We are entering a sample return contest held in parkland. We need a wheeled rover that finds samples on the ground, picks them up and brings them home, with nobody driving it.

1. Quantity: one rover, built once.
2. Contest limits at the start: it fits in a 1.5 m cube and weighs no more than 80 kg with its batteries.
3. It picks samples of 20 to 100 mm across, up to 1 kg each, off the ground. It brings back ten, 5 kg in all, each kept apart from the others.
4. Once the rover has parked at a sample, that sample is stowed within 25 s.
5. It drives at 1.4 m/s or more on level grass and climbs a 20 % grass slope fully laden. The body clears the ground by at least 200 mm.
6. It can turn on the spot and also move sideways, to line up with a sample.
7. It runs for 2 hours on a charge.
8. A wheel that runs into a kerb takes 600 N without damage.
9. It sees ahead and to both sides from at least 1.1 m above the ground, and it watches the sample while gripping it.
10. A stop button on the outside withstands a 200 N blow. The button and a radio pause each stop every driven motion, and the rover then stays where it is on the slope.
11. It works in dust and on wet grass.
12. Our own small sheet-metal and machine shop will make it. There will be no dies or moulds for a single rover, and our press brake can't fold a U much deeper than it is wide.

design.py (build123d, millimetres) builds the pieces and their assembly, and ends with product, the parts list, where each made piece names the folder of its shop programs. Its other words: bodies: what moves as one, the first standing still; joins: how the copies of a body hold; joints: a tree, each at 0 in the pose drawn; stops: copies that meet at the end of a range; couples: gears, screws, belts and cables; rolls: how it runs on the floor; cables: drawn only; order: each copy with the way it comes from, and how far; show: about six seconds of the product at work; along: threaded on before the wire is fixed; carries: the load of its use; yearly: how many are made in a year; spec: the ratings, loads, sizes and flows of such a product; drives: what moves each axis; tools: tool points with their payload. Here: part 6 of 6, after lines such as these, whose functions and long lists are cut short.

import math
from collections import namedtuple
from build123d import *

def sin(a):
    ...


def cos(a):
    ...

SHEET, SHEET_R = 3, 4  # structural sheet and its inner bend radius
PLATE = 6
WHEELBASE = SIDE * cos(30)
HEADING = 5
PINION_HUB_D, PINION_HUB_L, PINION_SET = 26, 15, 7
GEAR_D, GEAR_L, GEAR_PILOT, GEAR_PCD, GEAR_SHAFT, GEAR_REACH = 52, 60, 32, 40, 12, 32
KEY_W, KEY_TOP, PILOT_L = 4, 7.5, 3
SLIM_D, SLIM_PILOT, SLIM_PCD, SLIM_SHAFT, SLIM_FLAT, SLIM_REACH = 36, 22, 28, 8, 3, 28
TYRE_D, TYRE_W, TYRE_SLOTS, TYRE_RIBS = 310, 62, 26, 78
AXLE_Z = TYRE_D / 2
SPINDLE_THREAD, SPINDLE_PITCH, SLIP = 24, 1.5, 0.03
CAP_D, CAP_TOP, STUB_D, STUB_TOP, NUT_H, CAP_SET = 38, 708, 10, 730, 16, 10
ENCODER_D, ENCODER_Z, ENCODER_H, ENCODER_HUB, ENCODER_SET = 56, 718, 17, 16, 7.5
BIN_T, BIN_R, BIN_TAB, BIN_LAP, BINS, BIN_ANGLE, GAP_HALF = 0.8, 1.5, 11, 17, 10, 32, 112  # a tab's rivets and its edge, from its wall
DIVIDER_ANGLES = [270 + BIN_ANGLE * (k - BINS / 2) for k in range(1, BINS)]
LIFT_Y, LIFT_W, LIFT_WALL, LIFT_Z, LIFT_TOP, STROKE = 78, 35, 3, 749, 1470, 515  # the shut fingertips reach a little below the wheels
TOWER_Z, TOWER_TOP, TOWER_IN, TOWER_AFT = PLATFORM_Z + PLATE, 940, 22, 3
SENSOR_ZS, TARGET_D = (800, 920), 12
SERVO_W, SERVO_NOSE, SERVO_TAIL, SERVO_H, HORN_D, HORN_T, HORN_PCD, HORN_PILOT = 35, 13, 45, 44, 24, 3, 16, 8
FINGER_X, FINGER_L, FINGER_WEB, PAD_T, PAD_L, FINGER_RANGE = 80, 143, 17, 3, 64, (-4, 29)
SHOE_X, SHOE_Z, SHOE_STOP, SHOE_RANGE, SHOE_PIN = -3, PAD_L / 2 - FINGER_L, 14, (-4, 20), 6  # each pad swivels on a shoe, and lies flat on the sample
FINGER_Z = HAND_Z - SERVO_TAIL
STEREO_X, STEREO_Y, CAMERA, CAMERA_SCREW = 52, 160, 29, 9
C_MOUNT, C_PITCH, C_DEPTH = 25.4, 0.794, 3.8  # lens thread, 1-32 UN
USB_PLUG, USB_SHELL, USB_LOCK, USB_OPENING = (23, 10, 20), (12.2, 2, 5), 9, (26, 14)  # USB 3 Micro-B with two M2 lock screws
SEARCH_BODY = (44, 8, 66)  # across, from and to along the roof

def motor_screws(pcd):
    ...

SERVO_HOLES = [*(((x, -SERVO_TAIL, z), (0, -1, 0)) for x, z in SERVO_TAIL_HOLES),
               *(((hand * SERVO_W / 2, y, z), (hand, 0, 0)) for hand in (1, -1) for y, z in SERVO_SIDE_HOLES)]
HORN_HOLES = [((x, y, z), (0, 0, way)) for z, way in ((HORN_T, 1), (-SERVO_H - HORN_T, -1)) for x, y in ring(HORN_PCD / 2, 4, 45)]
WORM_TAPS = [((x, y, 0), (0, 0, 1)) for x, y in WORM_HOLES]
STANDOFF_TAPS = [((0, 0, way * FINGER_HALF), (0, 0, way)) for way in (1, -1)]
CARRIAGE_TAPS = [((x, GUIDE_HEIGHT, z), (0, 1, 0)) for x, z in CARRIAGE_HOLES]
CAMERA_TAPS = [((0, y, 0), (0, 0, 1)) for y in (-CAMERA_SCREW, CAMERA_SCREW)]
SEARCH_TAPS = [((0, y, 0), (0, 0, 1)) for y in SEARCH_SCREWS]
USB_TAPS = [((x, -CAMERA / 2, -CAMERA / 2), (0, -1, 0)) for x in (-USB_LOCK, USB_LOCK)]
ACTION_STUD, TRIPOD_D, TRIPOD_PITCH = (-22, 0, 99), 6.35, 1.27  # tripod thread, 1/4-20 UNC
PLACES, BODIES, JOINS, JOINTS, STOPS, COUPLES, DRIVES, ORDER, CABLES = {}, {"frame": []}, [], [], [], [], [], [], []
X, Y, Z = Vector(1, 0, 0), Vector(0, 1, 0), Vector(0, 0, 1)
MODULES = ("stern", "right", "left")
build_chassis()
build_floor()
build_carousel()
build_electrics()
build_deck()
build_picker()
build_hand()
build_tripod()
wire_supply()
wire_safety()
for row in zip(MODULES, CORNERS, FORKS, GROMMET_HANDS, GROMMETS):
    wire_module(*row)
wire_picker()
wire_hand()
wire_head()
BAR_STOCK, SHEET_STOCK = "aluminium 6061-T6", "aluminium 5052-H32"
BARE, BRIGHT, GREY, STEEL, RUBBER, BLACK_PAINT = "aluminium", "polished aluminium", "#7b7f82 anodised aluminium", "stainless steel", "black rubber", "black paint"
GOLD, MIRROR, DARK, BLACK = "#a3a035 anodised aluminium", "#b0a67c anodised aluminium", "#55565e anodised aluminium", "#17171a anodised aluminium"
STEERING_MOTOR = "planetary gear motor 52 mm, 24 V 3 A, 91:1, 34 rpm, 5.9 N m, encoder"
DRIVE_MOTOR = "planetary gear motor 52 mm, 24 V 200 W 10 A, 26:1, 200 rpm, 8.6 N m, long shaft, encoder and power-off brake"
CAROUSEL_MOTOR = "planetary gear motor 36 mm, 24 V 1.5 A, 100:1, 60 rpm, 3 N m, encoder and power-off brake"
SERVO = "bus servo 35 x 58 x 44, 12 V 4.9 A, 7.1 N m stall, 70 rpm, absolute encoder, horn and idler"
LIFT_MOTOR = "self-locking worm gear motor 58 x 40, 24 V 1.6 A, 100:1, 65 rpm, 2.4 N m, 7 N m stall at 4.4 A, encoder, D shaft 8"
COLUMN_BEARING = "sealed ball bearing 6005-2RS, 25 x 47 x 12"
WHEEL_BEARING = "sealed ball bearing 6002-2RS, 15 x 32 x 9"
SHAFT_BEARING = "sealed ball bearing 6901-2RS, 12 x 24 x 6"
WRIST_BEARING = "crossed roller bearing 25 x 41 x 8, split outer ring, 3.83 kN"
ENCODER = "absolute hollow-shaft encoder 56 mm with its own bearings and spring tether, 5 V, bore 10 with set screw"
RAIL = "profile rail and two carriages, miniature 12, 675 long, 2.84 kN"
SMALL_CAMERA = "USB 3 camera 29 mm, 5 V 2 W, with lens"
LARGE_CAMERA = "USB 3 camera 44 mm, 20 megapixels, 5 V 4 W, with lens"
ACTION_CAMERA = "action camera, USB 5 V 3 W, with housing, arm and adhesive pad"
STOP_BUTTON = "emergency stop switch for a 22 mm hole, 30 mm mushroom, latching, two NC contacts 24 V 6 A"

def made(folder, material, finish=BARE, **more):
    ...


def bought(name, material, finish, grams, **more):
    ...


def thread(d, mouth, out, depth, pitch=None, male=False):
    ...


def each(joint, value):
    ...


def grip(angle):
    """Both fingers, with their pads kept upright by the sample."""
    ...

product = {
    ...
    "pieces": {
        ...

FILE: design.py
        "Fork cheek": made("fork_cheek", SHEET_STOCK),
        "Crown plate": made("crown_plate", BAR_STOCK),
        "Motor plate": made("motor_plate", BAR_STOCK),
        "Shaft bridge": made("shaft_bridge", BAR_STOCK),
        "Bridge spacer": made("bridge_spacer", BAR_STOCK),
        "Rim": made("rim", BAR_STOCK),
        "Spoke disc": made("spoke_disc", BAR_STOCK),
        "Wheel hub": made("wheel_hub", BAR_STOCK),
        "Wheel sprocket": made("wheel_sprocket", "stainless steel 304", STEEL),
        "Axle": made("axle", "stainless steel 303", STEEL),
        "Long axle spacer": made("long_axle_spacer", BAR_STOCK),
        "Short axle spacer": made("short_axle_spacer", BAR_STOCK),
        "Bearing spacer": made("bearing_spacer", BAR_STOCK),
        "Carousel floor": made("carousel_floor", SHEET_STOCK),
        "Outer wall": made("outer_wall", SHEET_STOCK),
        "Inner wall": made("inner_wall", SHEET_STOCK),
        "Divider": made("divider", SHEET_STOCK),
        "Gap wall": made("gap_wall", SHEET_STOCK),
        "Right gap wall": made("right_gap_wall", SHEET_STOCK),
        "Carousel rib": made("carousel_rib", SHEET_STOCK),
        "Carousel plate": made("carousel_plate", SHEET_STOCK),
        "Home flag": made("home_flag", SHEET_STOCK),
        "Upper block": made("upper_block", BAR_STOCK),
        "Lower block": made("lower_block", BAR_STOCK),
        "Block pillar": made("block_pillar", BAR_STOCK),
        "Motor saddle": made("motor_saddle", BAR_STOCK),
        "Saddle cover": made("saddle_cover", SHEET_STOCK),
        "Carousel nut": made("carousel_nut", BAR_STOCK, threads=[thread(SPINDLE_THREAD, (0, 0, 0), -Z, NUT_H, SPINDLE_PITCH)]),
        "Right leg": made("right_leg", SHEET_STOCK),
        "Left leg": made("left_leg", SHEET_STOCK),
        "Right brace": made("right_brace", SHEET_STOCK),
        "Left brace": made("left_brace", SHEET_STOCK),
        "Platform": made("platform", BAR_STOCK),
        "Tower side": made("tower_side", BAR_STOCK, GREY, threads=[thread(8, (PLATE / 2, LIFT_Y, z - TOWER_Z), X, PLATE, 1) for z in SENSOR_ZS]),
        "Tower front": made("tower_front", BAR_STOCK, GREY),
        "Tower back": made("tower_back", SHEET_STOCK, GREY),
        "Carriage shim": made("carriage_shim", "stainless steel 304", STEEL),
        "Tower top": made("tower_top", SHEET_STOCK),
        "Hood": made("hood", SHEET_STOCK),
        "Lift tube": made("lift_tube", BAR_STOCK, GREY),
        "Lift stop": made("lift_stop", BAR_STOCK),
        "Tube spacer": made("tube_spacer", BAR_STOCK),
        "Rack": made("rack", "aluminium 7075-T6"),
        "Lift pinion": made("lift_pinion", "stainless steel 303", STEEL),
        "Wrist plate": made("wrist_plate", SHEET_STOCK),
        "Left wrist plate": made("left_wrist_plate", SHEET_STOCK),
        "Wrist housing": made("wrist_housing", BAR_STOCK, BLACK),
        "Wrist cover": made("wrist_cover", BAR_STOCK, BLACK),
        "Wrist hub": made("wrist_hub", BAR_STOCK),

        "Wrist ring": made("wrist_ring", BAR_STOCK),
        "Lead arm": made("lead_arm", SHEET_STOCK),
        "Hand bar": made("hand_bar", BAR_STOCK),
        "Finger": made("finger", SHEET_STOCK),
        "Pad shoe": made("pad_shoe", SHEET_STOCK),
        "Finger pad": made("finger_pad", "rubber", RUBBER),
        "Front strut": made("front_strut", BAR_STOCK),
        "Stern strut": made("stern_strut", BAR_STOCK, BRIGHT),
        "Strut plug": made("strut_plug", BAR_STOCK),
        "Clevis": made("clevis", SHEET_STOCK),
        "Head plate": made("head_plate", SHEET_STOCK),
        "Hanger": made("hanger", SHEET_STOCK),
        "Visor": made("visor", SHEET_STOCK),
        "Search bracket": made("search_bracket", SHEET_STOCK),
        "Power board": made("power_board", "FR4", "green plastic"),
        "Steering gearhead": bought(STEERING_MOTOR, "steel", BLACK_PAINT, 770, threads=[thread(5, (x, y, 0), Z, 10) for x, y in motor_screws(GEAR_PCD)]),
        "Steering motor flange": bought(STEERING_MOTOR, "aluminium", BRIGHT, 150),
        "Steering motor": bought(STEERING_MOTOR, "steel", BLACK_PAINT, 720),
        "Steering motor cap": bought(STEERING_MOTOR, "aluminium", BRIGHT, 30),
        "Steering output": bought(STEERING_MOTOR, "steel", STEEL, 40),
        "Drive gearhead": bought(DRIVE_MOTOR, "steel", BLACK_PAINT, 620, threads=[thread(5, (x, y, 0), Z, 10) for x, y in motor_screws(GEAR_PCD)]),
        "Drive motor": bought(DRIVE_MOTOR, "steel", BLACK_PAINT, 1000),
        "Drive brake": bought(DRIVE_MOTOR, "steel", BRIGHT, 160),
        "Drive output": bought(DRIVE_MOTOR, "steel", STEEL, 50),
        "Carousel gearhead": bought(CAROUSEL_MOTOR, "steel", STEEL, 220, threads=[thread(3, (x, y, 0), Z, 10) for x, y in motor_screws(SLIM_PCD)]),
        "Carousel motor": bought(CAROUSEL_MOTOR, "steel", STEEL, 260),
        "Carousel brake": bought(CAROUSEL_MOTOR, "steel", STEEL, 60),
        "Carousel encoder": bought(CAROUSEL_MOTOR, "aluminium", BRIGHT, 25),
        "Carousel output": bought(CAROUSEL_MOTOR, "steel", STEEL, 16),
        "Pinion": bought("sprocket 04C-1, 18 teeth, bore 12, keyway 4", "steel", STEEL, 62, threads=[thread(4, (PINION_HUB_D / 2, 0, -PINION_SET), X, PINION_HUB_D / 2 - KEY_TOP)]),
        "Drive pinion": bought("sprocket 06B-1, 13 teeth, hardened, bore 12, keyway 4", "steel", STEEL, 78, threads=[thread(4, (PINION_HUB_D / 2, 0, -PINION_SET), X, PINION_HUB_D / 2 - KEY_TOP)]),
        "Carousel pinion": bought("sprocket 04C-1, 18 teeth, D bore 8", "steel", STEEL, 70, threads=[thread(4, (PINION_HUB_D / 2, 0, -PINION_SET), X, PINION_HUB_D / 2 - SLIM_FLAT)]),
        "Steering chain": bought("chain 04C (ANSI 25), 60 links with connecting link", "steel", "blackened steel", 53),
        "Drive chain": bought("chain 06B-1, 62 links with connecting link, 8.9 kN", "steel", "blackened steel", 242),
        "Carousel chain": bought("chain 04C (ANSI 25), 48 links with connecting link", "steel", "blackened steel", 44),
        "Bearing 6005 inner ring": {"bought": COLUMN_BEARING, "material": "bearing steel", "finish": "ground steel"},
        "Bearing 6005 outer ring": {"bought": COLUMN_BEARING, "material": "bearing steel", "finish": "ground steel"},
        "Bearing 6002 inner ring": {"bought": WHEEL_BEARING, "material": "bearing steel", "finish": "ground steel"},
        "Bearing 6002 outer ring": {"bought": WHEEL_BEARING, "material": "bearing steel", "finish": "ground steel"},
        "Bearing 6901 inner ring": {"bought": SHAFT_BEARING, "material": "bearing steel", "finish": "ground steel"},
        "Bearing 6901 outer ring": {"bought": SHAFT_BEARING, "material": "bearing steel", "finish": "ground steel"},
        "Wrist bearing inner ring": bought(WRIST_BEARING, "bearing steel", "ground steel", 21),
        "Wrist bearing outer ring": bought(WRIST_BEARING, "bearing steel", "ground steel", 29),
        "Face seal": bought("V-ring face seal VA-40, for shafts of 38 to 43, 9 high, fitted at 7", "rubber NBR", RUBBER, 4),
        "Motor seal": {"bought": "ORING 35x2"},
        "Friction ring": {"bought": "ORING 6x1.5"},
        "Tyre": bought("airless tyre 12 1/2 x 2 1/4 (62-203), ribbed", "rubber", "#262321 rubber", 1100),
        "Encoder case": bought(ENCODER, "aluminium", BLACK, 72),
        "Encoder tether": bought(ENCODER, "stainless steel", STEEL, 3, flexible=True),
        "Encoder hub": bought(ENCODER, "aluminium", BARE, 7, threads=[thread(4, (ENCODER_HUB / 2, 0, ENCODER_SET), X, (ENCODER_HUB - STUB_D) / 2)]),
        "Servo case": bought(SERVO, "aluminium", "#3a3b3e paint", 140, threads=[thread(2.5, *hole, 5) for hole in SERVO_HOLES]),
        "Servo output": bought(SERVO, "aluminium", BARE, 25, threads=[thread(2.5, *hole, HORN_T + 2) for hole in HORN_HOLES]),
        "Lift servo case": bought(LIFT_MOTOR, "steel", BLACK_PAINT, 370, threads=[thread(4, *hole, 8) for hole in WORM_TAPS]),
        "Lift servo output": bought(LIFT_MOTOR, "steel", STEEL, 14),
        "Rail": bought(RAIL, "stainless steel", "ground steel", 437),
        "Carriage": bought(RAIL, "stainless steel", "ground steel", 34, threads=[thread(3, *hole, 3.5) for hole in CARRIAGE_TAPS]),
        "Proximity switch": bought("inductive proximity switch M8 x 1, flush, 3 mm on all metals, 10 to 30 V, with lead", "stainless steel", STEEL, 12, threads=[thread(8, (0, 0, 28), Z, 28, 1, male=True)]),
        "Thin nut M8": {"bought": "ISO4035 M8x1"},
        "Camera": bought(SMALL_CAMERA, "aluminium", BARE, 41, threads=[*(thread(3, *hole, 5) for hole in CAMERA_TAPS), *(thread(2, *hole, 4, 0.4) for hole in USB_TAPS),
                                                                       thread(C_MOUNT, (0, CAMERA / 2, -CAMERA / 2), Y, C_DEPTH, C_PITCH)]),
        "Camera lens": bought(SMALL_CAMERA, "glass and aluminium", BLACK, 40, threads=[thread(C_MOUNT, (0, 0, 0), Z, C_DEPTH, C_PITCH, male=True)]),
        "Camera plug": bought("angled USB 3 Micro-B plug with two M2 lock screws, moulded on its lead", "PVC", "black plastic", 6, threads=[thread(2, (x, 0, 0), Z, 3, 0.4, male=True) for x in (-USB_LOCK, USB_LOCK)]),
        "Search camera": bought(LARGE_CAMERA, "aluminium", BLACK, 150, threads=[thread(3, *hole, 5) for hole in SEARCH_TAPS] + [thread(C_MOUNT, (0, SEARCH_BODY[2], -SEARCH_BODY[0] / 2), Y, C_DEPTH, C_PITCH)]),
        "Search lens": bought(LARGE_CAMERA, "glass and aluminium", BLACK, 170, threads=[thread(C_MOUNT, (0, 0, 0), Z, C_DEPTH, C_PITCH, male=True)]),
        "USB hub": bought("USB 3 hub, 7 ports, 9 to 36 V, 24 W", "ABS", "black plastic", 120),
        "Lamp": bought("amber LED warning lamp 24 V 1 W, with leads", "PC", "#ffb060 plastic", 10),
        "Action camera mount": bought(ACTION_CAMERA, "PC", "black plastic", 50, threads=[thread(TRIPOD_D, ACTION_STUD, -X, 6, TRIPOD_PITCH, male=True)]),
        "Action camera": bought(ACTION_CAMERA, "PC", "#9a9da0 plastic", 135, threads=[thread(TRIPOD_D, ACTION_STUD, -X, 7, TRIPOD_PITCH)]),
        "Gyro": bought("fibre-optic gyro, USB, 5 V 2 W", "aluminium", BLACK, 270),
        "Antenna": bought("whip antenna 900 MHz, bulkhead M6 x 0.75", "brass and TPE", "black plastic", 15, threads=[thread(6, (0, 0, 0), Z, 9, 0.75, male=True)]),
        "Main switch": bought("sealed toggle switch 36 V DC 15 A, bush M12 x 1", "steel and PA6", "black plastic", 22, threads=[thread(12, (0, 0, 11), Z, 11, 1, male=True)]),
        "Panel nut M12": {"bought": "ISO4035 M12x1", "finish": "blackened steel"},
        "Charge socket": bought("keyed two-pole panel socket, finger-safe, 60 V 15 A", "PA6", "black plastic", 9),
        "Network socket": bought("RJ45 panel socket with lead", "PA6", "black plastic", 12),
        "Panel nut M6": {"bought": "ISO4035 M6x0.75"},
        "Stop button body": bought(STOP_BUTTON, "PA6", "yellow plastic", 14, threads=[thread(22, (0, 0, -0.5), Z, 12.5, 1.5, male=True)]),
        "Stop button head": bought(STOP_BUTTON, "PA6", "red plastic", 9),
        "Stop button nut": bought(STOP_BUTTON, "PA6", "grey plastic", 4, threads=[thread(22, (0, 0, -SHEET), Z, 6, 1.5)]),
        "Stop button contacts": bought(STOP_BUTTON, "PA6", "black plastic", 28),
        "Battery": bought("LiFePO4 battery pack 25.6 V 20 Ah, 60 A, with protection board and thermistor", "cells in ABS", "#20242c plastic", 4700),
        "Amplifier": bought("CANopen servo amplifier 18 to 48 V, 10 A rated, 20 A peak, with brake output, safe torque off and logic supply", "aluminium", "#2446a0 paint", 220),
        "Converter": bought("DC converter 18-36 V to 12 V, 15 A, with enable input", "aluminium", BARE, 380),
        "Computer": bought("fanless computer 12 V 60 W, with CAN, RS-485, USB 3, and isolated digital inputs and outputs", "aluminium", BLACK, 1900),
        "Contactor": bought("DC contactor 100 A, coil 24 V 5 W, with mirror contact", "PA6", "black plastic", 190),
        "Main fuse": bought("MIDI fuse 100 A 32 V in its holder, M5 studs", "PA6", "black plastic", 45),
        "Fuse block": bought("fuse block for four mini blade fuses, 32 V 30 A, with return bar, bus terminals and cover", "PA6", "black plastic", 50),
        "Safety relay": bought("two-channel safety relay 24 V 2 W, cross-fault detection, monitored reset, feedback loop, four contacts of 6 A", "PA6", "yellow plastic", 170),
        "Shunt regulator": bought("shunt regulator set to 30.5 V, with its 1 ohm resistor, 150 W mean, 900 W peak", "aluminium", BARE, 290),
        "Pause receiver": bought("radio pause receiver 24 V 1 W, pause and reset relay contacts 2 A", "ABS", "grey plastic", 90),
        "Splitter": bought("potted servo lead splitter, one plug in and three out, 5 A a pole", "PA6", "black plastic", 12),
        "Fan": bought("axial fan 80 x 80 x 25, 12 V 2.4 W, 64 m3/h", "PBT-GF30", "black plastic", 75),
        "Fan filter": bought("fan filter 80 x 80 x 6, frame and mat", "ABS", "black plastic", 12),
        "Board spacer": bought("aluminium round spacer M3 x 6, plain, outside 6", "aluminium", BARE, 0.3),
        "Shoe pin": bought("round standoff M3 x 50, tapped at both ends, outside 6", "aluminium", BARE, 3.5, threads=[thread(3, *hole, 8) for hole in STANDOFF_TAPS]),
        "Lid spacer": bought("aluminium round spacer M3 x 7, plain, outside 6", "aluminium", BARE, 0.4),
        "Hatch spacer": bought("aluminium round spacer M3 x 2, plain, outside 6", "aluminium", BARE, 0.1),
        "Grommet": bought("split rubber sealing grommet, hole 25, six ways with plugs for leads of 3 to 6 mm, 1.5 mm panel", "rubber", RUBBER, 4),
        "Strut grommet": bought("split rubber sealing grommet, hole 25, for a 7 mm lead, 1.5 mm panel", "rubber", RUBBER, 4),
        "Small grommet": bought("rubber strain relief bush, hole 12, grips a 6 mm cord, 3 mm panel", "rubber", RUBBER, 1),
        "Eye grommet": bought("split rubber strain relief bush, hole 16, grips cords of 6 and 4 mm, 2 mm panel", "rubber", RUBBER, 2),
        "Cord grip": bought("rubber strain relief bush, hole 12, grips a 6 mm cord, 3 mm panel", "rubber", RUBBER, 1),
        "P-clip": bought("nylon cable clip for a 6 mm lead, with an M4 eye", "PA6", "black plastic", 0.7),
        "Small P-clip": bought("nylon cable clip for a 4 mm lead, with an M3 eye", "PA6", "black plastic", 0.5),
        "Fork plug": bought("keyed in-line plug and socket, IP67, 2 poles of 20 A and 8 of 2 A", "PA6", "#a01c24 plastic", 16),
        "Foam pad": bought("self-adhesive EPDM foam pad 40 x 40 x 6", "foam", RUBBER, 1),
        "Lid gasket": bought("self-adhesive closed-cell EPDM foam tape 10 x 10, 1.2 m", "foam", RUBBER, 15),
        "Hatch gasket": bought("self-adhesive closed-cell EPDM foam tape 6 x 3, 1.6 m", "foam", RUBBER, 4),
        "Post spacer": bought("aluminium round spacer M4 x 3, plain, outside 10", "aluminium", BARE, 0.5),
        "Shim M4": bought("shim washer DIN 988 4 x 8, chosen from 0.1 to 1.5", "stainless steel", STEEL, 0.3),
        "Shim M5": bought("shim washer DIN 988 5 x 10, chosen from 0.1 to 1.5", "stainless steel", STEEL, 0.5),
        "Washer M5": {"bought": "ISO7089 M5", "finish": STEEL},
        "Hexagon screw M5x20": {"bought": "ISO4017 M5x20", "finish": STEEL},
        "Hexagon screw M5x45": {"bought": "ISO4017 M5x45", "finish": STEEL},
        "Tie rod M5x235": {"bought": "ROD M5x235", "finish": STEEL},
        "Spring pin 6x14": bought("slotted spring pin ISO 8752 6 x 14, heavy duty", "stainless steel", STEEL, 1.9),
        "Spring pin 8x40": bought("slotted spring pin ISO 8752 8 x 40, heavy duty", "stainless steel", STEEL, 9.5),
        "Spring pin 8x45": bought("slotted spring pin ISO 8752 8 x 45, heavy duty", "stainless steel", STEEL, 10.7),
        "Rivet 3x2": {"bought": "RIVET 3x1.7", "material": "aluminium 5052", "finish": BARE},
        "Short rivet 3x2": {"bought": "RIVET 3x1.6", "material": "aluminium 5052", "finish": BARE},
        "Floor rivet 3x2": {"bought": "RIVET 3x1.8", "material": "aluminium 5052", "finish": BARE},
        "Rivet 3x2.5": {"bought": "RIVET 3x2.5", "material": "aluminium 5052", "finish": BARE},
        "Rivet 3x4": {"bought": "RIVET 3x4", "material": "aluminium 5052", "finish": BARE},
        "Rivet 3x7.5": {"bought": "RIVET 3x7.5", "material": "aluminium 5052", "finish": BARE},
        "Cable tie": bought("cable tie 4.8 x 200, black UV-stabilised nylon", "PA6", "black plastic", 1.2, flexible=True),
        "Lead tie": bought("cable tie 2.5 x 100, black UV-stabilised nylon", "PA6", "black plastic", 0.2, flexible=True),
        "Strut band": bought("hook-and-loop strap 20 x 200", "PA6", "black plastic", 2, flexible=True),
        "Button screw M3x6": {"bought": "ISO7380 M3x6", "finish": STEEL},
        "Button screw M3x8": {"bought": "ISO7380 M3x8", "finish": STEEL},
        "Button screw M3x10": {"bought": "ISO7380 M3x10", "finish": STEEL},
        "Button screw M3x12": {"bought": "ISO7380 M3x12", "finish": STEEL},
        "Button screw M3x14": {"bought": "ISO7380 M3x14", "finish": STEEL},
        "Button screw M4x8": {"bought": "ISO7380 M4x8", "finish": STEEL},
        "Button screw M4x10": {"bought": "ISO7380 M4x10", "finish": STEEL},
        "Button screw M4x12": {"bought": "ISO7380 M4x12", "finish": STEEL},
        "Button screw M4x16": {"bought": "ISO7380 M4x16", "finish": STEEL},
        "Button screw M4x20": {"bought": "ISO7380 M4x20", "finish": STEEL},
        "Button screw M5x10": {"bought": "ISO7380 M5x10", "finish": STEEL},
        "Button screw M5x12": {"bought": "ISO7380 M5x12", "finish": STEEL},
        "Button screw M5x16": {"bought": "ISO7380 M5x16", "finish": STEEL},
        "Button screw M5x20": {"bought": "ISO7380 M5x20", "finish": STEEL},
        "Button screw M8x16": {"bought": "ISO7380 M8x16", "finish": STEEL},
        "Cap screw M2.5x6": {"bought": "ISO4762 M2.5x6", "finish": STEEL},
        "Cap screw M2.5x10": {"bought": "ISO4762 M2.5x10", "finish": STEEL},
        "Cap screw M2.5x16": {"bought": "ISO4762 M2.5x16", "finish": STEEL},
        "Cap screw M3x6": {"bought": "ISO4762 M3x6", "finish": STEEL},
        "Cap screw M3x8": {"bought": "ISO4762 M3x8", "finish": STEEL},
        "Cap screw M3x12": {"bought": "ISO4762 M3x12", "finish": STEEL},
        "Cap screw M3x16": {"bought": "ISO4762 M3x16", "finish": STEEL},
        "Cap screw M3x20": {"bought": "ISO4762 M3x20", "finish": STEEL},
        "Cap screw M3x35": {"bought": "ISO4762 M3x35", "finish": STEEL},
        "Cap screw M4x50": {"bought": "ISO4762 M4x50", "finish": STEEL},
        "Cap screw M5x12": {"bought": "ISO4762 M5x12", "finish": STEEL},
        "Cap screw M5x16": {"bought": "ISO4762 M5x16", "finish": STEEL},
        "Cap screw M5x20": {"bought": "ISO4762 M5x20", "finish": STEEL},
        "Cap screw M6x50": {"bought": "ISO4762 M6x50", "finish": STEEL},
        "Clinch nut M3": {"bought": "CLINCH M3"},
        "Clinch nut M4": {"bought": "CLINCH M4"},
        "Clinch nut M5": {"bought": "CLINCH M5"},
        "Lock nut M4": {"bought": "ISO10511 M4"},
        "Lock nut M5": {"bought": "ISO7040 M5"},
        "Lock nut M6": {"bought": "ISO7040 M6"},
        "Set screw M4x5": {"bought": "ISO4026 M4x5"},
        "Set screw M4x6": {"bought": "ISO4026 M4x6"},
        "Set screw M4x10": {"bought": "ISO4026 M4x10"},
    },
    "bodies": BODIES,
    "joins": JOINS,
    "joints": JOINTS,
    "couples": COUPLES,
    "drives": DRIVES,
    "stops": STOPS,
    "tools": [{"on": "Hand bar-1", "at": [0, LIFT_Y, FINGER_Z + SHOE_Z], "payload_kg": 1}],
    "rolls": {"along": [-sin(HEADING), cos(HEADING), 0], "wheels": [[f"{name} wheel", f"Tyre-{k}"] for k, name in enumerate(MODULES, 1)]},
    "carries": [{"on": ["Carousel floor-1"], "newtons": 50}],  # ten samples
    "cables": CABLES,
    "order": ORDER,
    "show": [
        {"move": {"roll": 500}, "seconds": 1.2},
        {"move": {"stern steering": 85, "right steering": 25, "left steering": -35}, "seconds": 0.8},
        {"move": {"lift": 5 + FINGER_L - FINGER_Z}, "seconds": 1.1},
        {"move": {"wrist": -60}, "seconds": 0.3},  # the wrist stands square while the hand passes the gap
        {"move": grip(12), "seconds": 0.4},
        {"move": {"wrist": 0}, "seconds": 0.3},
        {"move": {"lift": 0}, "seconds": 1.1},
        {"move": {"carousel": 450 - DIVIDER_ANGLES[-1] + BIN_ANGLE / 2}, "seconds": 0.9},  # the middle of a bin comes under the hand
        {"move": grip(0), "seconds": 0.4},
        {"move": {"carousel": 0, **each("steering", 0)}, "seconds": 0.9},
    ],
    "spec": {
        "grams": 74000,
        "volts": 25.6,
        "run_hours": 2,
        "loads": [
            {"on": "Tyre-1", "newtons": 600, "way": [0, 1, 0], "at": [0, -WHEELBASE - TYRE_D / 2, AXLE_Z]},  # a kerb stops the rover at 0.75 g
            {"on": "Stop button head-1", "newtons": 200, "way": [0, 0, -1]},
            {"joint": "stern wheel", "newton_metres": 30},
            {"joint": "stern steering", "newton_metres": 22},
            {"joint": "lift", "newtons": 420},
        ],
    },
}
